We make toys for a large retail chain, which reopens our price every year and expects about 3% off. It wants a remote-control robot puppy for children of three and up, with a remote, a bowl and six program bones.

The puppy must drive forward and back, turn on the spot, lie down, stand up and bark. It answers a hand waved at its face and a press on its nose. It plays a different routine for each bone put in its mouth, whichever way round the bone goes in. The child poses head, ears and tail by hand, and will also force the legs; that must not break it. It lives indoors, on hard floors and flat carpet. Any cover over a battery must need a tool, and must keep its screw when opened.

The chain's shelf sets the height and its parcel rate the mass. The remote takes two AAA cells, which the chain sells.

| Need | Target or limit |
|---|---|
| Volume | 100,000 sets a year |
| Cost ex works | 10 US dollars a set |
| Height, standing | 220 mm at most |
| Mass of the set, unboxed | 520 g at most |
| Supply of the puppy | 3.7 V, recharged from 5 V USB |
| Play on one charge | 20 minutes at 4 W |
| Speed on a hard floor | 0.15 m/s at least |
| Lying to standing | 3 s at most |
| Remote's range | 4 m, from in front and from behind |
| Drop | 1 m on to a hard floor |

# The design

**What the puppy has to lift and push**

I budget 470 g for the set, of which about 380 g is the dog, or 3.7 N. A big head pleases children but puts weight forward: by my estimate the fore paws carry a little over half lying and two thirds standing. Rolling on a flat floor costs perhaps 0.2 N. Standing up is harder, since it raises nearly the whole dog by some 25 mm. Worst of all is a child who bends a leg while the drive holds it.

**Wheels in the paws**

A true walker needs two driven joints in each leg, so eight actuators. At 10 dollars for everything, that is out. I use stiff legs without knees, with driven wheels in the hind paws. A head 93 mm high takes much of the shelf's 220 mm, so the legs stay short: 59.5 mm in front and 57 mm behind, from pivot to wheel. Two motors drive and steer, and a third changes the posture.

The fore paws need thought. With plain fore wheels, a turn on the spot drags them sideways. Lying, they carry 2.0 N and stand 152 mm ahead of the hind wheels; at a friction of 0.3 that resists with 2.0 × 0.3 × 152 = 91 N·mm. The hind tyres, at a friction of 0.6, grip with about 1.0 N in all, on a half track of 42.6 mm, which gives 43 N·mm. The dog would not turn. Castors would need room to swivel at every leg angle. So each fore paw gets an omni wheel of 24 mm, with two rows of three barrel rollers. At a friction of 0.2 on their 1.5 mm pins, these 6.2 mm rollers resist with 2.0 × 0.2 × 0.75 / 3.1 × 152 = 15 N·mm, so the dog turns on a hard floor.

**A motor too long for the paw**

A 130-size brushed motor is the cheapest that suits 3.7 V. Its can is 25 mm long, and its rear boss and short shaft bring it to 32 mm. The hind paw is about 27 mm thick outside and 23 mm inside its walls, so the motor cannot lie across it. It lies along the leg, and an 8-tooth pinion turns a 24-tooth crown gear. Two spur stages of 8 to 32 follow: 3 × 4 × 4 = 48 to 1. At 7,100 rpm the 26 mm tyre runs at 148 rpm, or 0.20 m/s. Stall torque at the wheel is 1.2 mN·m × 48 × 0.85³ = 35 mN·m; rolling needs about 1.3 mN·m of it.

The gears are moulded acetal, module 0.5. Two turn on 1.5 mm steel pins, and the last is pressed on the wheel's 2 mm axle. The two halves of the leg are their case, which saves a gearbox per leg. The same three gears serve the posture drive, so their moulds earn their cost three times over.

**One motor to lie and stand**

Separate motors for shoulders and hips would allow more poses, but add a motor, a gear train and a driver. The price decides for one. Its train ends in a further stage of 8 to 48, so 288 to 1, and turns a crank of 6 mm radius. One rod rocks a 14 mm arm on the shoulder shaft through 51°, and a second rocks a 17.5 mm arm on the hip shaft through about 41° the other way.

At half stroke the shoulders need about 70 N·mm and the hips 50. The crank moves them at 0.45 and 0.35 of its own rate, so it sees 70 × 0.45 + 50 × 0.35 = 49 N·mm. It has 1.2 × 288 × 0.85⁴ = 180 N·mm at stall. Without the last stage it would have 35, too little, and the 3 s allowed leave time for the slower crank. In both end poses crank and rods lie within about 2° of one line. The dog's weight then puts almost no torque on the crank, and gear friction holds the pose without a brake. A cam on the crank gear presses one small switch when the dog lies and another when it stands, so the motor stops in the right place.

**The forced leg**

Each shaft is a 4 mm steel hexagon with an acetal hub pressed on each end, so left and right legs move as one. Between shaft and rod sits a toothed clutch. Its spring is 15.9 mm shorter than free, at 1.14 N/mm, which gives 18 N. On greased flanks of about 61° and a mean radius of 5.75 mm it slips at some 18 × 2.4 × 5.75 = 250 N·mm; I allow for 300. Lying, the shoulders need 2.0 N × 50 mm = 100 N·mm, so it never slips in normal use.

The shoulder rod is the weak link. At 300 N·mm it carries 24 N. It is 29 mm long and 3.6 by 1.8 mm in section, and buckles at π² × 2,600 × 1.75 / 29² = 53 N. Dry ridges would hold far more torque, so the silicone grease is part of the design. Lugs in the torso stop the hubs 8° past standing and 35° past lying, after the clutch has let go, and so protect the leads through the hips.

**Telling six bones apart**

Electrical contacts would wear and foul in a toy's mouth, and a radio tag in each bone costs more than magnets. Each bone hides one to three magnets of 3 by 1 mm, and three Hall sensors above the slot read place and pole. The six codes stay distinct when a bone is reversed or turned over. Two springy fingers click behind the bone's knob and keep its magnets under the sensors. The lids are welded, because a loose magnet is dangerous if swallowed.

Each black pupil passes infrared from an emitter behind it, and the opal nose gathers the reflection for a receiver. That receiver also hears the remote. The head would shade it from behind, so a second one looks out of the back of the skull.

**Shells, colours and joints**

At 100,000 a year the shells are injection moulded. ABS takes tapping screws and solvent cement, and each colour is a piece of its own, so nothing is painted over large areas. Walls are 2 mm, for the mass limit and the drop; most ribs are 1.2 mm at their edge and widen with their draft. Shells have 1.5° of draft, and meet in stepped lips. The torso parts in the dog's middle plane, with its five closing screws on the right. Tyres and tail are TPE, the bowl polypropylene, and the remote's keypad silicone.

Neck, ears and tail are posed by hand, and an O-ring gives each its friction. The neck turns 55° each way on a hollow 16 mm post, whose 8.6 mm bore takes the head's ten wires.

**Supply and leads**

Twenty minutes at 4 W is 1.33 Wh. A 500 mAh pouch cell holds 1.85 Wh and measures 37 by 25 by 7 mm, so it fits low in the belly. Its door hooks in at the front and has a captive screw behind; the remote's hatch works the same way. Each wheel motor's pair ends in a plug in the hip hub, so a hind leg comes off with one screw and one plug.

**Order of building**

The legs close round their wheels and drives. Gear case, shafts and rods go together as one unit that can be tested alone, and the head closes round its boards and the neck post. Then head, gearbox, speaker and tail are laid in the left torso half, and the right half goes on. The legs follow, each on one screw, and last the cell and its door.

**Check against the brief**

- Volume: not shown. The processes suit it and no piece needs hand forming, but mould cavities, cycle times and assembly hours are still to be worked out.
- Cost: not costed. The single posture motor, shared gears, legs that serve as gear cases, and wheels timed without encoders serve it. Parts, moulding and assembly must be priced against the 10 dollars before release, and savings found for the 3% expected off each year.
- Height: met, about 200 mm standing.
- Mass: open. My 470 g is a budget, only 50 g under the limit; the masses of all pieces must be added up.
- Supply: met, one 3.7 V cell with a USB charging socket.
- Play: enough energy on paper, 1.85 Wh against 1.33; an aged cell has less. But 4 W draws 1.1 A, or 2.2 C, so the verdict waits for a cell rated for that and its discharge curve.
- Speed: met, about 0.19 m/s under load.
- Standing up: met. Half a crank turn takes 1.2 s unloaded, and about 1.7 s even if the peak load lasted throughout.
- Range, gestures, forced legs and drop: to be tested.
- Battery covers: met, both on captive screws.

Some weak spots stay open. Without encoders the dog will veer as its motors differ; their drive must be trimmed in production, or the chain asked how much veer it allows. Lying, its paws clear the floor by only some 2 mm, so a deep rug stops it. For flat carpet, sinkage and drag have yet to be measured against that gap and the tyres' grip. A bone, 48 by 19 by 4 mm, can fit inside the small-parts cylinder, so the box must carry the warning for children under three. As it holds magnets, that isn't enough: its lid must survive the toy standard's abuse tests, and either its flux index must prove to be below 50 kG²·mm² or the bone must outgrow the cylinder.

design.py (build123d, millimetres) builds the pieces and their assembly, and ends with product, the parts list, where each made piece names the folder of its shop programs. Its other words: bodies: what moves as one, the first standing still; joins: how the copies of a body hold; joints: a tree, each at 0 in the pose drawn; stops: copies that meet at the end of a range; loops: pins that close a linkage; couples: gears, screws, belts and cables; followers: pushed along until they touch; rolls: how it runs on the floor; cables: drawn only; order: each copy with the way it comes from, and how far; show: about six seconds of the product at work; along: threaded on before the wire is fixed; beside: lies by the product; yearly: how many are made in a year; spec: the ratings, loads, sizes and flows of such a product; turn: leaves its place by turning; drives: what moves each axis; tools: tool points with their payload. Part 1 of 4:

FILE: design.py
"""Remote-control robot puppy, with its remote, its bowl and six program bones."""

import math
from functools import cache
from typing import NamedTuple

from build123d import *


def sin(degrees):
    return math.sin(math.radians(degrees))


def cos(degrees):
    return math.cos(math.radians(degrees))


def tan(degrees):
    return math.tan(math.radians(degrees))


def polar(start, length, degrees):
    return start[0] + length * cos(degrees), start[1] + length * sin(degrees)


def bearing(a, b):
    return math.degrees(math.atan2(b[1] - a[1], b[0] - a[0]))


class Form(NamedTuple):
    """A sculpted body that lies along x and parts across z."""

    rows: tuple  # its sections: x, y from, y to, height above and below the parting, fullness (2 is an ellipse)
    start: tuple  # depth and fullness of the dome before the first row
    end: tuple  # and of the dome past the last
    soft: float  # length over which one row blends into the next
    splay: float = 0  # slope of the parting along x
    bow: float = 0  # its curve
    step: float = 2  # pitch of the net that carries the surface


# Mouldings
WALL, RIB, DRAFT, CORE_DRAFT, SHELL_DRAFT = 2, 1.2, 0.75, 0.55, 1.5
SHUT_DEPTH, SHUT_DRAFT = 0.45, 3  # the halves of a mould shut this far under a shell's skin, and at this slant
LIP_HEIGHT, LIP_INSET, LIP_PLAY = 1.2, 1.05, 0.1  # stepped lip between two halves
FAR = 64  # ribs and bosses run out to the wall, which lies within this
PLAY = 0.2  # between mouldings that move
RING_CORD, RING_ROOM = 1.5, 1.15  # friction O-rings, and the gap in which those of ears and tail are squeezed
TIGHT, BRASS_TIGHT = 0.04, 0.01  # interference of fits that are pressed into acetal (ABS takes half) and into brass

# Screws for plastics, and their bosses
SCREW_D, SCREW_LONG, SCREW_SHORT = 2.3, 8, 6
PILOT_D, CLEAR_D, BOSS_D, WELL_D, WELL_WALL, SEAT = 1.9, 2.6, 4.8, 4.9, 1.1, 1.5
LINK_SCREW_D, LINK_SCREW_LENGTH, LINK_PILOT_D, LINK_HEAD_D = 2, 4, 1.65, 6.4
BOARD_T, BOARD_HOLE_D = 1.2, 2.7

# Stance
FORE_LEG, HIND_LEG, WHEEL_R, TYRE_R, SPINE = 59.5, 57, 12, 13, 55
FORE_REACH, HIND_TOE = 57, 2.5  # degrees from plumb, and from the hind leg's line to its wheel
AXIS_Z = FORE_LEG * cos(FORE_REACH) + WHEEL_R
HIND_REACH = math.degrees(math.acos((AXIS_Z - TYRE_R) / HIND_LEG))
FORE_TURN, HIND_TURN = 270 - FORE_REACH, 270 + HIND_REACH + HIND_TOE

# Torso: x from the shoulder axis to the tail, y up, z to the dog's left
TORSO = Form((
    (4, -26, 25.5, 31, 31, 2.9), (18, -27.5, 29.5, 31, 31, 2.8), (38, -27, 26.5, 29, 29, 2.7), (54, -26.5, 28, 28.5, 28.5, 2.6),
), (27, 2.3), (29, 2.1), 4, step=2.2)
SHOULDER, HIP = (0, 0), (SPINE, 0)
DISH_FLOORS, DISH_R, DISH_SLOPE = (26.8, 24.2), 19, 0.6  # the flanks are dished behind the legs
HUB_Z = (23.8, 21.2)  # outer faces of the flanges of the shoulder and the hip hubs
TAIL_PIVOT, TAIL_RISE, TAIL_SWING = (71.5, 15), 43, 50
TAIL_DRUM_D, TAIL_ROOT_W, TAIL_ROOT_T, TAIL_RING_BORE = 12.6, 7.6, 7, 5
TAIL_ROWS = (
    (6, 5.4, 6.8, 7), (12, 11.3, 9, 8.2), (24.5, 13, 10, 8.2), (38, 12.5, 10, 9), (50, 17, 8.5, 13.5), (54.5, 26, 8, 17.5), (51.5, 35.5, 7.5, 16),
    (48, 40.5, 6, 11), (46.3, 42.6, 2.5, 4),
)  # x and y from the pivot, thickness, width
TAIL_TONGUE, TAIL_TONGUE_TURN, TAIL_KEY_TURN, TAIL_KEY_R = (15, 4, 2.8), 41, 200, 4
TAIL_JOINT = -TAIL_ROOT_W / 2 - PLAY
CASE_EARS = ((6.5, -19.5), (60, 13))  # two of the torso's screws carry the gear case
TORSO_SCREWS = (((-12, 6.5), 14, 9), ((71, -3), 12, 9), (TAIL_PIVOT, TAIL_JOINT, 9))  # place, joint face, depth of the pilot
BAY_FROM, BAY_TO, BAY_ROOF, BAY_HALF, CELL_LEAD_Y = 16, 54, -15.9, 14, -19
DOOR_Y, DOOR_T, DOOR_LAP, DOOR_TAB = -26, 1.6, 1.6, (2.5, 9)
DOOR_SCREW_X, DOOR_EAR_D, DOOR_CUP_D, DOOR_CUP_H = 59.6, 9.8, 8.2, 3.4
DOOR_WING = (16.7, 26.5, 21, 3.4)  # covers the way to the cell's socket: x from and to, reach from the seam, rise
NUT_FLATS, NUT_T, DOOR_SCREW_D, DOOR_SCREW_LENGTH, INSERT = 4, 1.6, 2, 5, (3, 4)  # ISO 4032 M2, and an M2 insert in the remote
# Each battery screw is run through a tight hole in its cover, and is then captive by its waist; undone, its thread lies in a room
SCREW_WAIST, CAPTIVE_HOLE_D, COVER_SEAT, THREAD_ROOM = (1.5, 3.2), 1.65, 1.2, 2
CELL, CELL_PAD, PAD_CORNER, PAD_SQUEEZE = (37, 25, 7), (24, 16, 2), 2, 0.6  # 702535 pouch cell with its protection, and its foam
SWITCH_PLACE, SWITCH_BODY, SWITCH_KNOB, SWITCH_TRAVEL = (69.7, -21.1, 303), (3.9, 8.6, 3.6), (2, 3), 2  # x, y, way it faces
SOCKET_PLACE, SOCKET_BODY, SOCKET_MOUTH = (78.2, -12.6, 329), (2.8, 7.8, 5.6), (1.9, 6.9)  # USB Micro-B receptacle
SPEAKER_PLACE, SPEAKER_D, SPEAKER_RIM, SPEAKER_MAGNET = (-9, -11.6, 225), 27, 2, (14, 2.4)
GRILLE, GRILLE_SLOT = ((-11, -20.6, 238), (-8.2, -22.2, 244)), (1.4, 12)  # sound slots under the chest

# Neck: z up its axis, x forward
NECK_POINT, NECK_LEAN, NECK_TURN, NECK_RANGE = (-5, 36), 25, 29.5, 55
DECK_Z, DECK_T, DECK_TILT, WAIST_T = -17.5, 3, 9, 2
COLLAR_TOP, COLLAR_TOP_R, COLLAR_PEG_X, COLLAR_PEG_D = -7.8, 13.5, 13, 3
COLLAR_RINGS = ((0, 0), (0.07, 0.14), (0.36, 0.42), (0.74, 0.72), (1, 1))  # share of the way in, and of the way up
POST_D, POST_WAIST_D, POST_BORE_D, POST_STUB_D, POST_LUG_W = 16, 12, 8.6, 18.4, 3
RING_BORE, RING_SEAT_D, RING_Z = 13.5, 13.7, -12  # an O-ring 13.5 x 1.5 keeps the head set
POST_PLATE_X, POST_PLATE, NECK_RIB = -40, (3, 26, 21), (1.6, 10)  # in the head's frame; the ribs' thickness and height over the plate

# Head: x up, y to the dog's right, z forward
HEAD_TILT, HEAD_RISE = 12, 42
HEAD = Form(((-17, -49.3, 49.3, 47, 29, 2.55), (-4, -49, 49, 46.5, 36, 2.25), (8, -47, 47, 43, 39, 2.15)), (30, 2.3), (38.5, 1.95), 5)
# Muzzle, lips, chin, cheeks: x, y, height, width, rise, edge
SWELLS = ((-8.5, 0, 12, 16, 0.205, 2.8), (-22, 0, 13, 19, 0.15, 2), (-46, 0, 12, 16, 0.42, 2), (-27, 37, 15, 14, 0.13, 2))
SMILE, CHIN_FOLD = (-23.5, 2.5, 23, 1.4), (-32, 7, 13, 0.7)  # x in the middle, lift at the ends, half length, depth
EYE_CENTRE, EYE_OUT, EYE_UP, EYE_R, EYE_DOME, EYE_BLEND = (6.7, 28.3, 29), 42, 15, 16.4, 3.6, (12, -5)
PUPIL_R, PUPIL_LIFT, PUPIL_T = 13.6, 3, 1.4
EYE_SEAT, IRIS_FLANGE, IRIS_KEY_D, IRIS_NOTCH = 2.4, (1.3, 1.2), 1.6, (1, 3.5)
NOSE_X, NOSE_HALF = -9, ((5.6, 0), (4.6, 7.4), (1, 11.6), (-4, 8), (-7.2, 0))
NOSE_RINGS = ((1, 47.6), (0.975, 55), (0.93, 57.5), (0.8, 59.4), (0.58, 60.5), (0.34, 61), (0.12, 61.2))  # scale, z
NOSE_HOLLOW = ((0.82, 46), (0.8, 51), (0.76, 55), (0.68, 57.4), (0.4, 59))
NOSE_TRAVEL, NOSE_SLACK, NOSE_BOARD_Z, TACT_BODY = 0.3, 0.25, 39, (4.5, 2.8)  # the switch clicks at 0.25
NOSE_FEET, NOSE_FOOT_GAP = ((NOSE_X + 1, 11.2), (NOSE_X + 1, -11.2)), 0.45
MOUTH_X, MOUTH_HALF, MOUTH_TOP, MOUTH_BOTTOM = -22.7, 13.6, -20.2, -27
SLOT_X, SLOT, SLOT_END, LIP_W = -23.3, (4.6, 20), 12, 1.6  # takes a bone
FANG_AT, FANG_D, FANG_TIP = (-23, 11.3), 1.2, 49.2
MOUTH_SCREWS, KEY_SCREW_Y, KEY_SCREW_Z = ((-13.5, 17), (-13.5, -17)), 16.4, 25
CATCH_Y, CATCH_Z, FINGER_Y, FINGER_ROOT = 8.3, 18.4, 10.4, 34  # two fingers close behind the bone's knob
CARRIER_Z, CARRIER_TUBE, CARRIER_TUBE_D, CARRIER_SEAT_Z = 10, (6, 26), 25, 24
EMITTER_Y, EMITTER_TUBE = 27, (5, 7.4)  # bore and outside of the tube that leads each infrared emitter to its pupil
RECEIVER_X, RECEIVER, RECEIVER_LENS_D, RECEIVER_FLOOR = 10, (7, 5, 2.8), 4, 1  # the infrared receiver in the back of the head
CARRIER_SCREWS, EYE_BOARD_SCREWS = ((20, 0), (7, 0)), ((12, 8), (12, -8))
RIM_RIBS = ((41, 0), (17, 39.5), (17, -39.5), (-20, 43.5), (-20, -43.5))  # inner ends
HEAD_SCREWS = (((36, 12), 7, 9), ((36, -12), 7, 9), ((-33, 26), 21, 10), ((-33, -26), 21, 10))

# Ears: x down the ear, z outward
EAR = Form(((-17, -17, 17, 9, 6, 2.1), (0, -18.5, 18.5, 8.5, 5.5, 2.1), (14, -17, 17, 9, 6, 2.1)), (15.5, 2.4), (22, 2.2), 4, bow=0.009)
EAR_ORIGIN, EAR_SPREAD, EAR_SWING = (10, -55.5, -3), 13, 30
EAR_PIVOT, EAR_LUG, EAR_PIN_D, EAR_BOSS_D = (-26.5, -22), (9, 12), 5, 8  # an O-ring 5 x 1.5 squeezed against the lug keeps the ear set

# Legs: x down the leg, y backward, z outward from the parting
FORE = Form((
    (3, -14.5, 19.5, 15.5, 4.5, 2.3), (15, -11, 21.5, 15.5, 6.5, 2.3), (30, -4.5, 15.5, 13, 7.5, 2.2), (42, -5, 11.5, 10.5, 9, 2.3),
    (47, -9.5, 12.8, 11, 11, 2.5), (53, -16.4, 15.4, 12, 13, 2.7), (60, -15.8, 14.4, 11.5, 13.5, 2.8),
), (23, 2), (13.4, 2.25), 2, splay=0.18)
HIND = Form((
    (4, -21.5, 17, 16, 5, 2.4), (17, -19.5, 18, 16.5, 6.5, 2.4), (29, -9.5, 19, 13, 8.5, 2.8), (38, -5, 20.5, 11.5, 10, 2.9),
    (44, -12, 18, 13, 11, 3.2), (52, -15.7, 15.5, 13.5, 13.5, 3.4),
), (21.5, 2), (15.5, 2), 2, splay=0.14)
HAUNCH, HAUNCH_RISE = (9, 0, 23.5, 18), 2  # the oval swell of the thigh, which ends in a crease: x, y, half length, half width
FORE_Z, HIND_Z = 34.3, 31.5
SOLE_X, SOLE_SLANT, SOLE_BEAD, HEEL_Y, HEEL_SLANT = 64, 26, (1.8, 0.7), 7, 44
FORE_SCREWS = (((26, 3.5), 0.6, 12), ((FORE_LEG, 0), 2.6, 14))  # the lower boss is the wheel's axle
HIND_SCREWS = (((-10.5, 5), -1.6, 7.5), ((13, -13), 0, 9), ((40.8, -3.4), 3.8, 9))
OMNI_Z, OMNI_R, OMNI_ROW, OMNI_CAP, OMNI_ROLLERS = 10, 11.2, 3.3, 3, 3
ROLLER_R, ROLLER_LENGTH, OMNI_PEG = 3.1, 9.2, (2, 7, 2.2)  # peg: size, radius, length
WHEEL_Z, WHEEL_W, RIM_D, TYRE_W = 3.3, 5, 22.8, 4  # from the motor's plane
WHEEL_WINDOW = (-130, -65, 5, 75)  # directions across the opening in a hind paw

# Hubs, cross shafts and slip clutches
HUB_D, HUB_LENGTH, HUB_FLANGE, HUB_NOSE, HUB_FLUTE, LEG_SEAT = 15, 8, (18, 2), (7.4, 4.5), (4.6, 3.5), 4.2
HUB_END_D, KEY_R, CUP_T, THRUST_RING_D = 14.85, 5.2, 1.5, 21  # a leg's keyed cup is drawn on to the hub's end, and backs on a ring on the flank
LEG_SOCKET, LEG_PLUG, LEAD_SLOT = (4.5, 3.3, 5.5), (3.3, 2.2, 3), 2.4  # a wheel motor plugs into its hip hub; the plug goes in by its last size
END_PLAY = 0.3  # on each side of a hub's bearing, for the length of a sawn shaft
HEX, HEX_DEPTH, HEX_SEAT, HEX_TIGHT, HUB_SCREW_D, HUB_SCREW_LENGTH = 4, 6.4, 2.9, 0.06, 2, 8
TAP_DRILL_D, TAP_DRILL_DEPTH, TAP_DEPTH = 1.6, 6, 4.5  # M2 in both ends of a shaft
HUB_TAB, STOP_LUG = (12, 7), (9.2, 14, 3.8)  # a tab's radius and width; a lug's ends and thickness
HUB_TURNS = (FORE_TURN, HIND_TURN + 180)
OVERTRAVEL = ((35, 8), (8, 35))  # degrees from each end of a range to its lug: the clutch is out after 6, and the belly on the floor before 35
SHOULDER_RANGE, HIP_RANGE = (0, 51), (-41, 0)
CLUTCH_D, CLUTCH_TOOTH = 14, (2, 1.1)
SPRING_D, SPRING_WIRE, SPRING_COILS, SPRING_FREE = 6.3, 0.7, 12, 47

# Drives: a 130 motor, a crown gear and two spur stages give 48 to 1; z from the motor's plane
MODULE, PINION, CROWN, WHEEL_GEAR, CRANK_GEAR, SHIFT, BACKLASH = 0.5, 8, 24, 32, 48, 0.3, 0.1
STAGE = MODULE * (PINION + WHEEL_GEAR) / 2
PIN_D, PIN_LENGTH, PIN_SEAT, AXLE_D, AXLE_POINT = 1.5, 12, 2.4, 2, 0.3
MOTOR_D, MOTOR_FLATS, MOTOR_LENGTH, MOTOR_NOSE, MOTOR_TAIL, MOTOR_GAP = 20, 15, 25, (6, 1.6), (10, 2), 9.2
PINION_W, PINION_FROM, MOTOR_SHAFT = 3, 2, 5.3  # the motors are ordered with a short shaft
THRUST, CROWN_TIP = 0.05, -1.65  # play under each gear, which keeps the crown's teeth at their depth
CROWN_Z, CROWN_RING, IDLER_Z, FINAL_Z = (-4, -2.8, 1.3), (5.8, 7), (-4.9, -1.4, 1), (-6.2, -4.7, -1.8)
IDLER_GATE_R, GATE_DIMPLE = 4, (2.6, 0.6)  # the gate is sunk, so that its vestige clears the bridge
HIND_MOTOR_Z, BRIDGE_Z, HIND_PIN_Z, HIND_AXLE = 5.8, (1.5, 2.9), -9, (-7.6, 12.2)
HIND_FINAL = polar((0, 0), HIND_LEG, -HIND_TOE)
HIND_IDLER = polar(HIND_FINAL, STAGE, 140)
HIND_CROWN = polar(HIND_IDLER, STAGE, 150)
HIND_TRAIN = (HIND_CROWN, HIND_IDLER, HIND_FINAL, bearing(HIND_CROWN, (0, 0)))

# Posture drive: the same train turns a crank gear at 288 to 1, whose rods rock both shafts
CASE_Z, CASE_ROOM, CASE_WALL, CASE_PIN_Z, CASE_AXLE = -3, 7.7, 1.4, -7.6, (-9, 15.2)
CASE_OUTLINE = ((3.6, -11.5), (14, -14.3), (36, -14.3), (50.5, -7), (50.5, 0.5), (53.4, 4), (53.4, 20.9), (13.4, 20.6), (3.6, 7.5))
CASE_POSTS = ((8.4, -8), (33, -9), (45.5, -3.6))
CASE_EAR_ROOTS, CASE_EAR_W, CASE_EAR_T = ((10.5, -9), (51, 12.5)), (7, 12), 1.8
CASE_CROWN = (17.5, 12)
CASE_IDLER = polar(CASE_CROWN, STAGE, 246)
CASE_FINAL = polar(CASE_IDLER, STAGE, 314)
CASE_TRAIN = (CASE_CROWN, CASE_IDLER, CASE_FINAL, 0)
CRANK_AXIS = polar(CASE_FINAL, MODULE * (PINION + CRANK_GEAR) / 2, 38)
CRANK_R, SHOULDER_ARM, HIP_ARM, SHOULDER_ARM_TURN, HIP_ARM_TURN = 6, 14, 17.5, 276.5, 142
CAM_Z, CRANK_Z, STUB_TOP, HIP_ROD_Z, SHOULDER_ROD_Z, LINK_TOP, ROD_T = 6.7, (9.3, 12.1), 10.2, 12.4, 14.4, 16.4, 1.8
HIP_ARM_RISE = 0.6  # the hip rocker's arm is set up from its disc, which gives it room over the rod when its clutch slips
STUB_D, LINK_PIN_D, ROD_EYE_D, ROD_W = 5.2, 4.2, 7, 3.6
CRANK_RAIL_R = 10  # the crank gear runs on its stub, and its rim on two rails
CAM_R, CAM_NOSE_R, CAM_LIFT, DETECTOR_BODY, DETECTOR_R, DETECTOR_PEG = 4.4, 2.6, 1.3, (5, 5.8, 2.8), 6.2, (1.2, 1.7)
SHOULDER_PIN, HIP_PIN = polar(SHOULDER, SHOULDER_ARM, SHOULDER_ARM_TURN), polar(HIP, HIP_ARM, HIP_ARM_TURN)
CRANK_TURN = bearing(CRANK_AXIS, SHOULDER_PIN)
CRANK_PIN = polar(CRANK_AXIS, CRANK_R, CRANK_TURN)
SPRING_LENGTH = HUB_Z[1] - HUB_NOSE[1] + SHOULDER_ROD_Z
MAIN_BOARD, MAIN_BOARD_AT, MAIN_BOARD_Z = (44, 31), (27, 2), -13.2

# Plugs: where their wires leave them, in the torso's frame on the main board and in the head's on the others
MAIN_PLUGS = {
    "head": (5, 10), "lying": (23, 17.5), "standing": (33, 17.5), "posture": (49, 13.4), "belly": (49, 6), "right": (49, -4), "left": (49, -10),
    "speaker": (11.5, -1), "cell": (21, -13.5),
}
EYE_PLUGS, KEY_PLUG, NOSE_PLUG = {"neck": (-6, 0), "key": (-6, 12), "nose": (-6, -11.5), "rear": (4.6, -10)}, (17, -6), (-11.5, -6)
PLUG_SIDE, PLUG_TOP, CELL_PLUG_SIDE = 1.5, 5, 3  # above the board
DETECTOR_LEAD_Y = {"lying": 21.3, "standing": 22.9}  # one pair crosses between the gear case and the neck's deck, the other over the motor
REMOTE_PADS = {"plus": (28, 1.5), "minus": (28, -1.5), "anode": (1.4, 15)}

# Remote: x along it, z up from the parting
REMOTE = Form(((-5, -23, 23, 11, 11, 3), (5, -23, 23, 11, 11, 3)), (42.5, 2.1), (42.5, 2.1), 3, step=2.5)
PANEL, PANEL_Z, PANEL_T, REMOTE_BASE, KEY_TOP = (35.5, 16), 9.5, 1.5, -10, 10.8
PILL = (3.5, 0.5)
KEY_WEB, KEY_TRAVEL = (1.1, 0.5), 0.4  # width and thickness, in silicone of 40 Shore A
PAW_X, PAW_PAD, PAW_TOES, TOE, DANCE_KEY = 16.7, (-4.6, 12, 9), ((-7.5, 2.8, 35), (0, 6, 0), (7.5, 2.8, -35)), (2.7, 3.7), (-8.6, 5.2, 3.9)
REMOTE_BOARD_Z, REMOTE_BOARD_SCREWS = 4.7, ((-11, 14.3), (11, 14.3))
REMOTE_SCREWS = (((-37, 0), 0, 7), ((37, 0), 0, 7))
AAA_D, AAA_LENGTH, AAA_Y, AAA_Z, HOLD = 10.3, 44.3, 5.4, -2.9, (50, 22, 2.7)  # IEC R03 cells and their hold
HATCH_SCREW_X, CONTACT, CONTACT_LIP, CONTACT_BARB = 29.4, (0.4, 9, 9.2), 0.9, 0.4
LAMP_Y = 19.7

# Bowl and bones
BOWL_R, BOWL_RIM_R, BOWL_H, BOWL_FLOOR_R, BOWL_FLOOR_Z, BOWL_WALL, BOWL_FOOT = 36, 33.5, 21, 28, 4, 1.4, 0.9
BONE_HALF = ((0, 6.3), (6, 5.8), (11, 5.4), (15.5, 7), (19.5, 9.3), (23, 8), (24, 4.5), (23.2, 0))
BONE_T, BONE_EDGE, LABEL, MAGNET, MAGNET_PITCH = 4, 1.5, (8, 3.8, 1.2), (3, 1), 4
DIRECTOR = (0.3, 0.6, 0.7)  # the ridge on which a lid is welded: height, width, and distance from the edge
MAGNET_Z = BONE_T / 2 - LABEL[2] - DIRECTOR[0] - MAGNET[1] - 0.05
BONE_CODES = ("-N-", "NNS", "N-N", "N-S", "NNN", "NSN")
BONE_POSES = (
    (-9.7, 15, 17.1, 90, 23.6, 7.5), (9.7, 15, 17.1, 90, 23.6, -7.5), (0, 5, 16.6, 90, 24.3, -0), (-20.4, 8.7, 19.9, 101, 23.2, -2.7),
    (16.1, 10.1, 20.5, 88, 23.3, 5.2), (7, -8, 17.6, 38, 16.2, 12.4),
)  # x, y, z, heading, lean, roll
BOWL_PLACE, REMOTE_PLACE = (66.5, -154, 47), (131, -31, 100)  # x, y, heading


# Frames


def frame(origin, x_dir, z_dir):
    return Location(Plane(origin, x_dir, z_dir))


def at(place, z=0, turn=0):
    return Pos(*place, z) * Rot(0, 0, turn)


def facing(x, y, way):
    """In the torso's seam, with z pointing out through the wall and y across the dog."""
    return frame((x, y, 0), (cos(way + 90), sin(way + 90), 0), (cos(way), sin(way), 0))


def mirrored(place, axis=0):
    """The place of the twin on the other side; a handed twin is mirrored about its own XZ."""
    plane = Plane(place)
    return frame(*([-v if k == axis else v for k, v in enumerate(vector)] for vector in (plane.origin, plane.x_dir, plane.z_dir)))


def both(place, axis=0):
    return [place, mirrored(place, axis)]


OVER = Rot(180, 0, 0)
NECK = frame((*NECK_POINT, 0), (-cos(NECK_LEAN), -sin(NECK_LEAN), 0), (-sin(NECK_LEAN), cos(NECK_LEAN), 0))
DECK = Pos(0, 0, DECK_Z + (DECK_T - WAIST_T) / 2) * Rot(0, -DECK_TILT, 0)
HEAD_ON_NECK = frame((0, 0, 0), (-sin(HEAD_TILT), 0, cos(HEAD_TILT)), (cos(HEAD_TILT), 0, sin(HEAD_TILT))) * Pos(HEAD_RISE, 0, 0)
EYE = frame(
    EYE_CENTRE, (cos(EYE_UP), -sin(EYE_UP) * sin(EYE_OUT), -sin(EYE_UP) * cos(EYE_OUT)),
    (sin(EYE_UP), cos(EYE_UP) * sin(EYE_OUT), cos(EYE_UP) * cos(EYE_OUT)),
)
EYE_PLANE = Plane(EYE)
EYE_BALL = (EYE_R**2 + EYE_DOME**2) / (2 * EYE_DOME)
PUPIL = Pos(0, 0, EYE_DOME - EYE_BALL) * Rot(0, PUPIL_LIFT, 0) * Pos(0, 0, math.sqrt(EYE_BALL**2 - PUPIL_R**2) - PUPIL_T)
PUPIL_CROWN, PUPIL_HOLLOW = EYE_BALL - math.sqrt(EYE_BALL**2 - PUPIL_R**2) + PUPIL_T, EYE_BALL - 4
EAR_ON_HEAD = frame(EAR_ORIGIN, (-cos(EAR_SPREAD), -sin(EAR_SPREAD), 0), (sin(EAR_SPREAD), -cos(EAR_SPREAD), 0))
EAR_EYE = Pos(EAR_PIVOT[0], 0, EAR_PIVOT[1]) * Rot(-90, 0, 0)
EAR_HINGE = (EAR_ON_HEAD * EAR_EYE).position
DOOR = frame((0, DOOR_Y, 0), (1, 0, 0), (0, 1, 0))
NUT_Y = DOOR_Y + DOOR_CUP_H + THREAD_ROOM
SLEEVE_TOP = SLOT_X + SLOT[0] / 2 + 1.4


# Sculpted shells


def ramp(t, soft):
    return max(t, 0) + soft * math.log1p(math.exp(-abs(t) / soft))


def bell(*shares, edge=2):
    return math.exp(-math.hypot(*shares) ** edge)


def fade(t):
    t = min(max(t, 0), 1)
    return 1 - t**3 * (10 - 15 * t + 6 * t * t)


def parting(form, x):
    return form.splay * x - form.bow * x * x


def row_at(form, x):
    row = form.rows[0][1:]
    for a, b in zip(form.rows, form.rows[1:]):
        share = (ramp(x - a[0], form.soft) - ramp(x - b[0], form.soft)) / (b[0] - a[0])
        row = [v + share * (q - p) for v, p, q in zip(row, a[1:], b[1:])]
    return row


def outside(form, side, x, y, z):
    """Whether a point, z from the parting, lies outside the drafted half on that side."""
    y0, y1, top, bottom, n = row_at(form, x)
    first, last, half, high = form.rows[0][0], form.rows[-1][0], (y1 - y0) / 2, top if side > 0 else bottom
    depth, m = form.start if x < (first + last) / 2 else form.end
    plan = (abs((y - y0) / half - 1) ** m + (max(first - x, x - last, 0) / depth) ** m) ** (1 / m)
    flat = n * (1 + (half / high / 1.6) ** 4) ** 0.25
    return plan**flat + (max(z, 0) / high) ** n + flat * tan(SHELL_DRAFT) * z / half > 1


def reach(form, side, start, way, far):
    """Where a line from inside meets the skin."""
    near = 0
    for _ in range(20):
        t = (near + far) / 2
        x, y, z = (a + t * b for a, b in zip(start, way))
        near, far = (near, t) if outside(form, side, x, y, z) else (t, far)
    return Vector(x, y, side * z + parting(form, x))


def skin_point(form, side, along, turn):
    """The point so far along the body's crest, and so many degrees to one side of it."""
    before, after = ramp(form.rows[0][0] - along, 3), ramp(along - form.rows[-1][0], 3)
    x = along + before - after
    y0, y1, top, bottom, _ = row_at(form, x)
    a, b = math.tan((after / form.end[0] - before / form.start[0]) / 2), tan(turn / 2)
    deep = (after * form.end[0] + before * form.start[0]) / (after + before)
    return reach(form, side, (x, (y0 + y1) / 2, 0), (2 * a * deep, b * (y1 - y0), (1 - a * a - b * b) * (top if side > 0 else bottom)), 2.5)


def with_features(p):
    """A point of the plain face, moved by muzzle, cheeks, smile, chin and eye socket."""
    y, z = abs(p.Y), p.Z
    z *= 1 + sum(
        rise * bell((p.X - up) / high, (p.Y - s * out) / wide, edge=edge) for up, out, high, wide, rise, edge in SWELLS
        for s in ((1, -1) if out else (1,))
    )
    for (x, lift, half, deep), power in ((SMILE, 3), (CHIN_FOLD, 2)):
        z -= deep * bell((p.X - x - lift * (y / half) ** power) / 2.4) * fade((y - half + 5) / 10) * (z > 20)
    q = EYE_PLANE.to_local_coords(Vector(p.X, y, z))
    r = math.hypot(q.X, q.Y)
    pressed = fade((r - EYE_R - 1) / (EYE_BLEND[0] + EYE_BLEND[1] * q.X / max(r, 1))) * fade((abs(q.Z) - 12) / 8)
    q = EYE_PLANE.from_local_coords(Vector(q.X, q.Y, q.Z * (1 - pressed)))
    return Vector(q.X, math.copysign(q.Y, p.Y), q.Z)


def dished(p):
    """A point of the plain flank, pressed in behind shoulder and thigh."""
    z = abs(p.Z)
    for (x, y), floor in zip((SHOULDER, HIP), DISH_FLOORS):
        z -= ramp(z - floor - DISH_SLOPE * ramp(math.hypot(p.X - x, p.Y - y) - DISH_R, 1.5), 0.9)
    return Vector(p.X, p.Y, math.copysign(z, p.Z))


def haunched(p):
    """A point of the plain thigh, raised more and more toward the crease above the knee."""
    x, y, long, wide = HAUNCH
    inside = fade((math.hypot((p.X - x) / long, (p.Y - y) / wide) - 0.86) / 0.24)
    grown = fade((x + long - 4 - p.X) / long) * fade((7 + parting(HIND, p.X) - p.Z) / 6)
    return Vector(p.X, p.Y, p.Z + HAUNCH_RISE * inside * grown)


@cache
def net(form, side):
    """Points over one half of a body, and a little way past its parting."""
    wrap = math.pi / 2 + math.atan(4 / min(row[3 if side > 0 else 4] for row in form.rows))
    first, last = form.rows[0][0] - wrap * form.start[0], form.rows[-1][0] + wrap * form.end[0]
    n, m = round((last - first) / form.step), round(wrap * max(row[2] - row[1] for row in form.rows) / form.step)
    touch = dished if form == TORSO else {(HEAD, 1): with_features, (HIND, 1): haunched}.get((form, side), Vector)
    return [[
        touch(skin_point(form, side, first + (last - first) * i / n, math.degrees(wrap) * (2 * j / m - 1))) for j in range(m + 1)
    ] for i in range(n + 1)]


def above(form, side, lift):
    """All that lies on one side of the parting, from lift on."""
    ends = [(x, parting(form, x) + side * lift) for x in (-110, 130)]
    with BuildPart() as room:
        with BuildSketch(Plane.XZ):
            with BuildLine():
                if form.bow:
                    Bezier(ends[0], (10, ends[0][1] + 120 * (form.splay + 220 * form.bow)), ends[1])
                else:
                    Line(*ends)
                Polyline(ends[1], (130, side * 200), (-110, side * 200), ends[0])
            make_face()
        extrude(amount=100, both=True)
    return room.solid()


@cache
def sculpt(form, side, wall=0, lift=-0.5):
    """One half of a body as a solid; with wall, the room inside it."""
    points = net(form, side)

    def moved_in(i, j):
        near = [points[min(max(i + a, 0), len(points) - 1)][min(max(j + b, 0), len(points[0]) - 1)] for a, b in ((1, 0), (-1, 0), (0, 1), (0, -1))]
        return points[i][j] - (near[0] - near[1]).cross(near[2] - near[3]).normalized() * side * wall

    grid = [[moved_in(i, j) for j in range(len(points[0]))] for i in range(len(points))]
    surface = Face.make_surface_from_array_of_points(grid, 0.06 if wall else 0.02, min_deg=3)
    return min(above(form, side, lift).split(surface, Keep.ALL), key=lambda solid: solid.volume)


@cache
def rim(form, inset):
    """An upright prism on a body's outline, moved in by inset."""
    first, last = form.rows[0][0], form.rows[-1][0]
    stations = [(first + (last - first) * k / 24, 90) for k in range(1, 24)]
    stations += [(last, 90 - 7.5 * k) for k in range(25)] + [(x, -90) for x, _ in stations[::-1]] + [(first, -90 - 7.5 * k) for k in range(25)]
    points = []
    for x, way in stations:
        y0, y1 = row_at(form, x)[:2]
        p = reach(form, 1, (x, (y0 + y1) / 2, 0), (cos(way) * (form.end if x == last else form.start)[0], sin(way) * (y1 - y0) / 2, 0), 2)
        if not points or math.dist(points[-1], (p.X, p.Y, -FAR)) > 1.2:
            points.append(Vector(p.X, p.Y, -FAR))
    line = Edge.make_spline(points[:-1] if (points[0] - points[-1]).length < 1.2 else points, periodic=True)
    moved = [line.position_at(k / 90) + line.tangent_at(k / 90).cross(Vector(0, 0, inset)) for k in range(90)]
    return Solid.extrude(Face(Wire(Edge.make_spline(moved, periodic=True))), (0, 0, 2 * FAR))


def shell(form, side, inside, tongue):
    """A half shell with its lip, and with those parts of inside (bosses, ribs) that lie within it."""
    with BuildPart() as room:
        add(sculpt(form, side, WALL, -1.7))
        add(above(form, -side, LIP_HEIGHT if tongue else 0))
        add(inside, mode=Mode.SUBTRACT)
    with BuildPart() as half:
        add(sculpt(form, side, 0, 0 if tongue else -0.5))
        add(rim(form, LIP_INSET) & above(form, -side, -0.4))
        add(room.part, mode=Mode.SUBTRACT)
        if not tongue:
            groove = rim(form, LIP_INSET - LIP_PLAY) - rim(form, WALL + 0.4)
            add(groove & above(form, -side, -LIP_HEIGHT - LIP_PLAY), mode=Mode.SUBTRACT)
    return half.part


# Features that many pieces share


def peg(place, root, tip, d, draft=DRAFT):
    """A boss, pin or hole along z that is d across at its tip and widens to its root."""
    height, base = abs(tip - root), Plane((*place, root), z_dir=(0, 0, tip - root))
    return Solid.make_cone(d / 2 + height * tan(draft), d / 2, height, base) if draft else Solid.make_cylinder(d / 2, height, base)


def bore(place, z0, z1, d):
    return peg(place, z0, z1, d, 0)


def cradle(x, z0, z1, d, side):
    """Half of a round hole along z in a seam: the half toward side, open the other way through the lip."""
    with BuildPart() as notch:
        with BuildSketch(Plane.XY.offset(z0)):
            with Locations((x, -side * 2)):
                SlotCenterToCenter(4, d, rotation=90)
        extrude(amount=z1 - z0)
    return notch.solid()


def wedge(corners, root, tip, draft=DRAFT):
    """A block along z whose outline at the tip has those corners, and which widens to its root."""
    outline = Wire.make_polygon([(*c, tip) for c in corners])
    wider = outline.offset_2d(abs(tip - root) * tan(draft), Kind.INTERSECTION).translate((0, 0, root - tip))
    return Solid.make_loft([outline, wider], ruled=True)


def rib(a, b, root, tip, thickness=RIB):
    way = bearing(a, b)
    return wedge([polar(p, thickness / 2, way + s) for p, s in ((a, -90), (b, -90), (b, 90), (a, 90))], root, tip)


def pocket(x, y, side, depth):
    """A drafted notch between two x and two y, so deep into the half on that side of a seam."""
    return wedge([(x[0], y[0]), (x[1], y[0]), (x[1], y[1]), (x[0], y[1])], -side * 2, side * depth, CORE_DRAFT)


def block(x, y, z):
    """A box between two x, two y and two z."""
    x, y, z = sorted(x), sorted(y), sorted(z)
    return Solid.make_box(x[1] - x[0], y[1] - y[0], z[1] - z[0], Plane((x[0], y[0], z[0])))


def well_tubes(screws, side):
    return [peg(place, side * FAR, joint, WELL_D + 2 * WELL_WALL) for place, joint, _ in screws]


def wells(screws, side, more=0):
    """The sunk holes in which the screws' heads lie."""
    return [peg(place, side * FAR, joint + side * (SEAT - more), WELL_D + 2 * more) for place, joint, _ in screws]


def clearances(screws, side):
    return [bore(place, joint - side * 0.5, joint + side * (SEAT + 0.5), CLEAR_D) for place, joint, _ in screws]


def bosses(screws, side):
    return [peg(place, side * FAR, joint, BOSS_D) for place, joint, _ in screws]


def cored(place, mouth, end, d=PILOT_D):
    """A hole along z that is d across at its mouth and narrows to its end."""
    return peg(place, mouth, end, d - 2 * abs(end - mouth) * tan(CORE_DRAFT), CORE_DRAFT)


def pilots(screws, side):
    return [cored(place, joint - side * 0.1, joint + side * depth) for place, joint, depth in screws]


def screw_places(screws, side):
    return [at(place, joint + side * SEAT) * (OVER if side < 0 else Rot()) for place, joint, _ in screws]


def fan(pivot, first, last, width, length):
    """Corners of the room that a bar of that width sweeps between two directions."""
    middle = (first + last) / 2
    ends = [polar(pivot, width / 2, first - 90), polar(pivot, width / 2, last + 90)]
    return [ends[0], polar(ends[0], length, first), polar(pivot, length * 1.3, middle), polar(ends[1], length, last), ends[1]]


def closed_curve(points):
    """Smooth through the points."""
    way = (Vector(*points[1]) - Vector(*points[-1])).normalized()
    return Face(Wire(Edge.make_spline([Vector(*p) for p in (*points, points[0])], tangents=[way, way], scale=False)))


def turned(profile):
    """A solid of revolution about z through points (r, z)."""
    return Solid.revolve(Face(Wire.make_polygon([(r, 0, z) for r, z in profile])), 360, Axis.Z)


def twin(part):
    with BuildPart() as other:
        add(part.mirror(Plane.XZ))
    return other.part


# Torso

EAR_SCREWS = tuple((place, CASE_Z + CASE_ROOM + CASE_WALL, 9) for place in CASE_EARS)
TORSO_WELLS = TORSO_SCREWS + tuple((place, joint - CASE_EAR_T, depth) for place, joint, depth in EAR_SCREWS)


def over_deck(side, depth=0):
    """All above the neck's deck, which falls away from the seam by the draft."""
    return NECK * DECK * Pos(0, 0, -depth) * Rot(-side * DRAFT, 0, 0) * block((-40, 40), (-40, 40), (0, 30))


@cache
def tail_post():
    """The boss on which the tail turns, with its stop rib and three ribs on which the root lies."""
    tips = {0: 0, **{way: TAIL_ROOT_W / 2 + 0.02 for way in (90, 180, 270)}}
    return peg(TAIL_PIVOT, FAR, TAIL_JOINT, BOSS_D) + [
        rib(TAIL_PIVOT, polar(TAIL_PIVOT, TAIL_KEY_R, TAIL_KEY_TURN + way), FAR, tip) for way, tip in tips.items()
    ]


def leg_stops(side):
    """Lugs that meet the hubs' tabs well after the clutch has let go, so that a forced leg can't wind up its wires."""
    near, far, thick = STOP_LUG
    return [
        at(axis, 0, turn + 180 + end + way * over) * Pos(0, way * (HUB_TAB[1] + thick) / 2) * rib(
            (near, 0), (far, 0), side * (z + 2.5), side * (z - HUB_FLANGE[1]), thick,
        )
        for axis, z, turn, ends, overs in zip((SHOULDER, HIP), HUB_Z, HUB_TURNS, (SHOULDER_RANGE, HIP_RANGE), OVERTRAVEL)
        for way, end, over in zip((-1, 1), ends, overs)
    ]


def neck_notches(side):
    """The post's waist, the arc in which its lug runs, and holes for the collar's pegs."""
    low, high = DECK_Z - DECK_T - 2, DECK_Z + 3
    arc = wedge(fan((0, 0), -NECK_RANGE, NECK_RANGE, POST_LUG_W, POST_D), low, high, 0) & bore((0, 0), low, high, POST_D + 2 * PLAY)
    notches = [
        cradle(0, low, high, POST_WAIST_D + PLAY, side), arc,
        *(cradle(0, *ends, POST_D + 2 * PLAY, side) for ends in ((low, DECK_Z - WAIST_T), (DECK_Z, high))),
    ]
    notches += [
        Pos(0, 0, x * tan(DECK_TILT)) * cradle(x, DECK_Z - DECK_T - 0.5, DECK_Z + 1.5, COLLAR_PEG_D + PLAY, side)
        for x in (-COLLAR_PEG_X, COLLAR_PEG_X)
    ]
    return [NECK * notch for notch in notches]


def door_notches(side):
    """The door's rebate and catch, the bay's mouth, the trap for the nut, and a straight way up to the cell's socket."""
    ledge, front, (wing_from, wing_to, wing_reach, _) = DOOR_Y + DOOR_T, BAY_FROM - DOOR_LAP, DOOR_WING
    notches = [
        pocket((front - PLAY, BAY_TO + DOOR_LAP + PLAY), (ledge - 5, ledge), side, BAY_HALF + PLAY),
        pocket((BAY_FROM + 0.3, BAY_TO - 0.3), (ledge - 1, ledge + 2), side, BAY_HALF),
    ]
    notches += [
        pocket((front - DOOR_TAB[0] - 0.5, BAY_FROM + 1), (ledge - 0.3, ledge + 2), side, DOOR_TAB[1] / 2 + PLAY),
        pocket((BAY_TO - 1, DOOR_SCREW_X), (ledge - 5, DOOR_Y + DOOR_CUP_H - 0.1), side, DOOR_EAR_D / 2 + PLAY),
    ]
    steps = ((DOOR_CUP_H, DOOR_EAR_D + 2 * PLAY + 0.05), (10, DOOR_SCREW_D + 0.4))
    notches += [DOOR * cradle(DOOR_SCREW_X, -3, z, d, -side) for z, d in steps]
    flat = NUT_FLATS / 2 + 0.1
    notches += [pocket((DOOR_SCREW_X - flat, DOOR_SCREW_X + flat), (NUT_Y, NUT_Y + NUT_T + 0.1), side, NUT_FLATS / 2 / cos(30) + 0.1)]
    return notches + ([pocket((wing_from - PLAY, wing_to + PLAY), (ledge - 6, BAY_ROOF + 2.4), side, wing_reach + PLAY)] if side < 0 else [])


def torso_notches(side):
    """Openings in the seam, which the core forms."""
    half = side * (TAIL_ROOT_W / 2 + PLAY)
    notches = [
        wedge(
            fan(TAIL_PIVOT, TAIL_RISE - TAIL_SWING - 3, TAIL_RISE, TAIL_ROOT_T + 0.3, 12), -side * 3, half,
        ) + peg(TAIL_PIVOT, -side * 3, half, TAIL_DRUM_D + 3 * PLAY)
    ]
    knob_slot = (SWITCH_KNOB[0] + 2 * PLAY, SWITCH_KNOB[0] + SWITCH_TRAVEL + 2 * PLAY)
    for (x, y, way), (thick, long, deep), (p, q) in (
        (SWITCH_PLACE, SWITCH_BODY, knob_slot), (SOCKET_PLACE, SOCKET_BODY, [v + PLAY for v in SOCKET_MOUTH]),
    ):
        rooms = (((-deep - 0.1, 0.1), thick + 0.1, long + PLAY), ((-1, 4), p, q), ((-deep - 2, -1), thick - 0.5, long - 2))
        notches += [at((x, y), 0, way) * pocket(span, (-wide / 2, wide / 2), side, across / 2) for span, wide, across in rooms]
    notches += [
        facing(*SPEAKER_PLACE) * cradle(0, *ends, d, side)
        for ends, d in (((-0.1, SPEAKER_RIM + 0.1), SPEAKER_D + PLAY), ((-2, SPEAKER_RIM + 1), SPEAKER_D - 3))
    ]
    notches += [at((x, y), 0, way) * pocket((-2.8, 3), (-GRILLE_SLOT[0] / 2, GRILLE_SLOT[0] / 2), side, GRILLE_SLOT[1] / 2) for x, y, way in GRILLE]
    return notches + neck_notches(side) + door_notches(side)


def torso_half(side):
    """The right half has the screws' wells, so that no hole shows on the left."""
    root, screws, roof = side * FAR, TORSO_WELLS if side < 0 else TORSO_SCREWS + EAR_SCREWS, BAY_ROOF + RIB / 2 + 0.1
    with BuildPart() as inside:
        add(over_deck(side, DECK_T) & block((-40, 40), (0, 60), (0, root)))
        add([peg(axis, root, side * (z + END_PLAY), HUB_FLANGE[0] - 0.4) for axis, z in zip((SHOULDER, HIP), HUB_Z)])
        add(leg_stops(side))
        add(rib((BAY_FROM - RIB, roof), (BAY_TO + RIB, roof), root, 0))
        add([rib((x, roof), (x, -30), root, 0) for x in (BAY_FROM - RIB / 2 - 0.1, BAY_TO + RIB / 2 + 0.1)])
        add([rib((x, roof), (x, -21), root, side * (CELL[1] / 2 + 0.4)) for x in (BAY_FROM + 12, BAY_TO - 9)])
        trap = (DOOR_Y + DOOR_CUP_H - 0.05, NUT_Y + NUT_T + 1)
        add(rib((BAY_TO + 0.5, sum(trap) / 2), (DOOR_SCREW_X + 3.8, sum(trap) / 2), root, 0, trap[1] - trap[0]))
        for (x, y, way), (thick, _, deep) in ((SWITCH_PLACE, SWITCH_BODY), (SOCKET_PLACE, SOCKET_BODY)):
            cheeks = [thick / 2 + 0.3, -thick / 2 - 0.3]
            walls = [*(rib((-deep - 1.5, v), (3, v), root, 0, 1.6) for v in cheeks), rib(*((-deep - 0.6, v) for v in cheeks), root, 0, 1.4)]
            add([at((x, y), 0, way) * wall for wall in walls])
        add([at(SPEAKER_PLACE[:2], 0, SPEAKER_PLACE[2]) * rib((-1.5, y), (12, y), root, 0) for y in (-SPEAKER_D / 4, SPEAKER_D / 4)])
    with BuildPart() as half:
        posts = well_tubes(screws, side) if side < 0 else [*bosses(TORSO_SCREWS[:-1] + EAR_SCREWS, side), tail_post()]
        add(shell(TORSO, side, [inside.part, *posts], tongue=side < 0))
        add([peg(axis, side * (z + 1.5), side * (z + LEG_SEAT - END_PLAY), THRUST_RING_D) for axis, z in zip((SHOULDER, HIP), HUB_Z)])
        add(over_deck(side), mode=Mode.SUBTRACT)
        tail_slot, *notches = torso_notches(side)
        add(tail_slot - tail_post() if side > 0 else tail_slot, mode=Mode.SUBTRACT)
        add(notches, mode=Mode.SUBTRACT)
        add([
            peg(axis, side * (z - 1), side * (z + LEG_SEAT), HUB_D + PLAY, CORE_DRAFT) for axis, z in zip((SHOULDER, HIP), HUB_Z)
        ], mode=Mode.SUBTRACT)
        add(wells(screws, side) + clearances(screws, side) if side < 0 else pilots(screws, side), mode=Mode.SUBTRACT)
    return half.part


def make_left_torso():
    return torso_half(1)


def make_right_torso():
    return torso_half(-1)


def door_wing(x, low, high):
    """A strip between two x that leaves the door's right edge at the slope of the belly."""
    reach, rise = DOOR_WING[2:]
    path = ((BAY_HALF - 1, 0), (BAY_HALF, 0), (reach, rise))
    corners = [(x[0], y, z + low) for y, z in path] + [(x[0], y, z + high) for y, z in path[::-1]]
    return Solid.extrude(Face(Wire.make_polygon(corners)), (x[1] - x[0], 0, 0))


def make_battery_door():
    """Hooks under the belly in front, and has a sunk, captive screw behind; its wing covers the cell's plug"""
    with BuildPart() as door:
        with BuildSketch():
            with Locations(((BAY_FROM + BAY_TO) / 2, 0)):
                RectangleRounded(BAY_TO - BAY_FROM + 2 * DOOR_LAP, 2 * BAY_HALF, 0.6)
            with Locations((DOOR_SCREW_X - 4, 0)):
                SlotCenterToCenter(8, DOOR_EAR_D)
        extrude(amount=DOOR_T)
        add([peg((DOOR_SCREW_X, 0), DOOR_T, DOOR_CUP_H, DOOR_CUP_D), door_wing(DOOR_WING[:2], 0, DOOR_T)])
        front = BAY_FROM - DOOR_LAP
        add(block((front - DOOR_TAB[0], front + 1.5), (-DOOR_TAB[1] / 2, DOOR_TAB[1] / 2), (DOOR_T - 0.2, DOOR_T + 1)))
        add([peg((DOOR_SCREW_X, 0), 0, DOOR_CUP_H - COVER_SEAT, WELL_D), bore((DOOR_SCREW_X, 0), 0, DOOR_CUP_H, CAPTIVE_HOLE_D)], mode=Mode.SUBTRACT)
    return door.part

def make_tail_root():
    """Turns on one of the torso's bosses, whose rib stops it at both ends of a recess; an O-ring in its other face keeps it set"""
    long, wide, thick = TAIL_TONGUE
    with BuildPart() as root:
        add([peg((0, 0), 0, side * TAIL_ROOT_W / 2, TAIL_DRUM_D) for side in (1, -1)])
        with BuildSketch(Rot(0, 0, TAIL_TONGUE_TURN)):
            with Locations((long / 2, 0)):
                SlotOverall(long, wide)
            with Locations((long - wide / 2, 0)):
                Circle(0.8, mode=Mode.SUBTRACT)
        extrude(amount=thick / 2, both=True)
        recess = wedge(fan((0, 0), TAIL_KEY_TURN, TAIL_KEY_TURN + TAIL_SWING, RIB + 0.15, 6), -0.3, 5, 0) & bore((0, 0), -5, 5, 2 * TAIL_KEY_R + 0.6)
        ring_seat = bore((0, 0), TAIL_JOINT, TAIL_JOINT + RING_ROOM, TAIL_RING_BORE + 2 * RING_CORD + 0.6)
        add([peg((0, 0), 5, TAIL_JOINT, BOSS_D + PLAY), recess, ring_seat], mode=Mode.SUBTRACT)
    return root.part


def make_tail():
    """Soft, and moulded over the tongue of its root."""
    rows = [(*polar((0, 0), TAIL_DRUM_D / 2 - 1.5, TAIL_RISE), *TAIL_ROWS[0][2:]), *TAIL_ROWS]
    with BuildPart() as tail:
        for k, (x, y, thick, wide) in enumerate(rows):
            way = bearing(rows[max(k - 1, 0)], rows[min(k + 1, len(rows) - 1)])
            with BuildSketch(facing(x, y, way)):
                Ellipse(thick / 2, wide / 2)
        loft()
        add(make_tail_root(), mode=Mode.SUBTRACT)
    return tail.part


# Neck


def collar_ring(inward, up, less=0, lower=0):
    """A section of the collar, between the edge of the torso's deck and the circle at its top."""
    deck = Plane(NECK * DECK)
    points = []
    for k in range(24):
        way = deck.x_dir * cos(15 * k) + deck.y_dir * abs(sin(15 * k))
        edge = (dished(reach(TORSO, 1, deck.origin, way, 50)) - deck.origin).length - 0.4
        points.append(polar((0, 0), edge + (COLLAR_TOP_R - edge) * inward - less, 15 * k))
    z = DECK.position.Z + up * (COLLAR_TOP - DECK.position.Z) - lower
    return Pos(0, 0, z) * Rot(0, (up - 1) * DECK_TILT, 0) * closed_curve(points)


def make_collar():
    """Lies on the torso's deck on two pegs; its bore is the neck's upper bearing."""
    pegs = [(x, 0) for x in (-COLLAR_PEG_X, COLLAR_PEG_X)]
    with BuildPart() as room:
        loft([collar_ring(inward, up, 2.2, 0.1 + up * WALL) for inward, up in COLLAR_RINGS])
        add([
            peg((0, 0), COLLAR_TOP, DECK_Z - 4, POST_D + 3), *(peg(place, COLLAR_TOP, DECK_Z - 4, COLLAR_PEG_D + 0.8) for place in pegs),
        ], mode=Mode.SUBTRACT)
    with BuildPart() as collar:
        loft([collar_ring(inward, up) for inward, up in COLLAR_RINGS])
        add(room.part, mode=Mode.SUBTRACT)
        add([Pos(0, 0, x * tan(DECK_TILT)) * bore((x, y), DECK_Z + 1.2, DECK_Z - WAIST_T, COLLAR_PEG_D) for x, y in pegs])
        add(peg((0, 0), COLLAR_TOP + 1, DECK_Z - 2, POST_D + 0.1, 0.5), mode=Mode.SUBTRACT)
    return collar.part


def post_bore():
    return turned([
        (0, -30), (POST_BORE_D / 2 - 0.2, -30), (POST_BORE_D / 2, COLLAR_TOP + 2), (POST_WAIST_D / 2, COLLAR_TOP + 4), (POST_WAIST_D / 2 + 0.3, 20),
        (0, 20),
    ])


def make_neck_post():
    """Its plate is trapped in the head, its waist in the torso's deck; the wires run through it"""
    low, high, r, waist, seat = DECK_Z - WAIST_T - 0.1, DECK_Z + 0.05, POST_D / 2, POST_WAIST_D / 2, RING_SEAT_D / 2
    thick, wide, long = POST_PLATE
    with BuildPart() as top:
        add(HEAD_ON_NECK * Rot(0, 90, 0) * bore((0, 0), -56, POST_PLATE_X, POST_STUB_D))
        corners = [(POST_PLATE_X + a * thick / 2, b * long / 2) for a, b in ((-1, -1), (1, -1), (1, 1), (-1, 1))]
        add([HEAD_ON_NECK * Rot(90, 0, 0) * wedge(corners, 0, side * wide / 2) for side in (1, -1)])
        add(turned([(0, COLLAR_TOP - 0.2), (20, COLLAR_TOP + 0.9), (20, 20), (0, 20)]), mode=Mode.INTERSECT)
    with BuildPart() as post:
        add(turned([
            (0, low - 2), (r - 0.5, low - 1.6), (r, low - 1.1), (r, low - 0.1), (waist, low), (waist, high), (r, high + 0.1), (r, RING_Z - 1.05),
            (seat, RING_Z - 0.95), (seat, RING_Z + 0.95), (r, RING_Z + 1.05), (r, COLLAR_TOP + 1), (0, COLLAR_TOP + 1),
        ]))
        add(block((0, r - 0.15), (-POST_LUG_W / 2, POST_LUG_W / 2), (low - 0.5, high + 0.5)))
        add(top.part)
        add(post_bore(), mode=Mode.SUBTRACT)
    return post.part


# Head


def nose_outline(z, scale=1, more=0):
    half = [(NOSE_X + x * scale + more * x / math.hypot(x, y), y * scale + more * y / math.hypot(x, y), z) for x, y in NOSE_HALF]
    return closed_curve(half + [(x, -y, z) for x, y, z in half[-2:0:-1]])


def mouth_outline(z, more=0):
    with BuildSketch() as outline:
        with BuildLine():
            corners = [(MOUTH_X, side * (MOUTH_HALF + 2 * more)) for side in (1, -1)]
            ThreePointArc(corners[0], (MOUTH_TOP + more, 0), corners[1])
            ThreePointArc(corners[0], (MOUTH_BOTTOM - more, 0), corners[1])
        make_face()
        fillet(outline.vertices(), 0.5)
    return Pos(0, 0, z) * outline.face()


def neck_ribs(side):
    """Two ribs, notched for the neck post's plate."""
    thick, wide, long = POST_PLATE
    notch = block((POST_PLATE_X - thick / 2 - 0.1, POST_PLATE_X + thick / 2 + 0.1), (-20, 20), (-side, side * (long / 2 + 0.15)))
    return [rib((-50, y), (POST_PLATE_X + NECK_RIB[1], y), side * FAR, 0, NECK_RIB[0]) - notch for y in (wide / 2 - 1.8, 1.8 - wide / 2)]


def head_notches(side):
    """The hole for the neck, and the slots whose ends stop the ears."""
    pin, way, face = (EAR_HINGE.X, EAR_HINGE.Y), EAR_SPREAD - 90, EAR_HINGE.Z + side * EAR_LUG[1] / 2
    slot = wedge(fan(pin, way, way + EAR_SWING, EAR_LUG[0] + 0.3, 14), -side * 3, face + side * PLAY, CORE_DRAFT)
    slot -= bore(pin, -20, 20, EAR_BOSS_D + 0.5)
    slot += peg(pin, -side * 3, face, EAR_LUG[0] + 2 * PLAY)
    return [Rot(0, 90, 0) * Rot(0, 0, 90) * cradle(0, -52, POST_PLATE_X - 2, POST_STUB_D + PLAY, side), slot, slot.mirror(Plane.XZ)]


def iris_key():
    """A stud above the eye, which clocks the iris by a notch in its flange."""
    middle = (EYE * Pos(EYE_R + IRIS_FLANGE[0] + 0.1, 0, -EYE_SEAT - IRIS_FLANGE[1] / 2)).position
    stud = peg((middle.X, middle.Y), middle.Z + 4, middle.Z - 4, IRIS_KEY_D - 0.1)
    return stud & EYE * block((0, 30), (-10, 10), (-EYE_SEAT - IRIS_FLANGE[1], -1.2))


EAR_PINS = ((EAR_HINGE.X, EAR_HINGE.Y), (EAR_HINGE.X, -EAR_HINGE.Y))
FACE_SCREWS = (
    *HEAD_SCREWS, *((place, CARRIER_SEAT_Z, 10) for place in CARRIER_SCREWS), *((place, NOSE_BOARD_Z + BOARD_T, 7) for place in MOUTH_SCREWS),
)


def make_face_shell():
    """Muzzle, cheeks and smile are in its skin; its bosses carry all that the head holds."""
    guide_z = NOSE_RINGS[0][1] + NOSE_SLACK
    with BuildPart() as inside:
        add(bosses(FACE_SCREWS, 1) + neck_ribs(1))
        add([rib(place, polar(place, 10, bearing((0, 0), place)), FAR, LIP_HEIGHT + LIP_PLAY) for place in RIM_RIBS])
        add([peg(place, FAR, EAR_HINGE.Z + EAR_LUG[1] / 2 + RING_ROOM, EAR_BOSS_D) - cored(place, -2, FAR, EAR_PIN_D + 0.25) for place in EAR_PINS])
        loft([nose_outline(guide_z, more=1.6), nose_outline(FAR, more=1.9)])
        add([eye * peg((0, 0), -1, -EYE_SEAT, 2 * (EYE_R + IRIS_FLANGE[0] + PLAY), 50) for eye in both(EYE, 1)])
        add([iris_key(), iris_key().mirror(Plane.XZ)])
    with BuildPart() as face:
        add(shell(HEAD, 1, inside.part, tongue=False))
        add([eye * bore((0, 0), -EYE_SEAT - 1, 4, 2 * EYE_R + PLAY) for eye in both(EYE, 1)], mode=Mode.SUBTRACT)
        loft([nose_outline(guide_z - 1, more=PLAY), nose_outline(FAR, more=PLAY + 0.2)], mode=Mode.SUBTRACT)
        loft([mouth_outline(44), mouth_outline(FAR, 0.2)], mode=Mode.SUBTRACT)
        add(head_notches(1) + pilots(FACE_SCREWS, 1), mode=Mode.SUBTRACT)
    return face.part


RECEIVER_SEAT = reach(HEAD, -1, (RECEIVER_X, 0, 0), (0, 0, 1), FAR).Z + RECEIVER_FLOOR


def receiver_pocket(more, root, tip):
    long, wide = RECEIVER[0] / 2 + more, RECEIVER[1] / 2 + more
    return wedge([(RECEIVER_X + a * long, b * wide) for a, b in ((-1, -1), (1, -1), (1, 1), (-1, 1))], RECEIVER_SEAT + root, RECEIVER_SEAT + tip)


def make_head_back():
    """Four screws from behind hold it; it carries the ears' pins, and the receiver that hears the remote from behind"""
    seat, tip = EAR_HINGE.Z - EAR_LUG[1] / 2 - 0.02, EAR_HINGE.Z + EAR_LUG[1] / 2 + 4.5
    inside = well_tubes(HEAD_SCREWS, -1) + neck_ribs(-1) + [peg(place, -FAR, seat, EAR_PIN_D + PLAY) for place in EAR_PINS]
    inside += [rib(place, polar(place, EAR_BOSS_D / 2, bearing((0, 0), place) + way), -FAR, seat) for place in EAR_PINS for way in (60, 180, 300)]
    with BuildPart() as back:
        add(shell(HEAD, -1, [*inside, receiver_pocket(RIB + 0.1, -3, 3.5)], tongue=True))
        add(head_notches(-1) + wells(HEAD_SCREWS, -1) + clearances(HEAD_SCREWS, -1), mode=Mode.SUBTRACT)
        add([peg(place, seat - 1, tip, EAR_PIN_D - 0.2, CORE_DRAFT) for place in EAR_PINS])
        add([cored(place, tip + 0.1, seat - 2, 2.2) for place in EAR_PINS], mode=Mode.SUBTRACT)
        add([receiver_pocket(0.1, 5, 0), bore((RECEIVER_X, 0), -FAR, RECEIVER_SEAT + 1, RECEIVER_LENS_D + PLAY)], mode=Mode.SUBTRACT)
    return back.part


def make_iris():
    """The diffuser that the eye's lamps light; it goes in from behind, with its notch upward."""
    (wide, thick), (deep, across) = IRIS_FLANGE, IRIS_NOTCH
    with BuildPart() as iris:
        with BuildSketch(Plane.XZ):
            with BuildLine():
                Polyline(
                    (EYE_R, 0), (EYE_R, -EYE_SEAT), (EYE_R + wide, -EYE_SEAT), (EYE_R + wide, -EYE_SEAT - thick), (0, -EYE_SEAT - thick),
                    (0, EYE_DOME),
                )
                RadiusArc((0, EYE_DOME), (EYE_R, 0), EYE_BALL)
            make_face()
        revolve(axis=Axis.Z)
        add([PUPIL * peg((0, 0), 8, 0, 2 * PUPIL_R + 0.1, 4), PUPIL * peg((0, 0), 1, -6, 2 * PUPIL_R - 6, 4)], mode=Mode.SUBTRACT)
        add(block((EYE_R + wide - deep, EYE_R + wide + 1), (-across / 2, across / 2), (-EYE_SEAT - thick, -EYE_SEAT)), mode=Mode.SUBTRACT)
    return iris.part
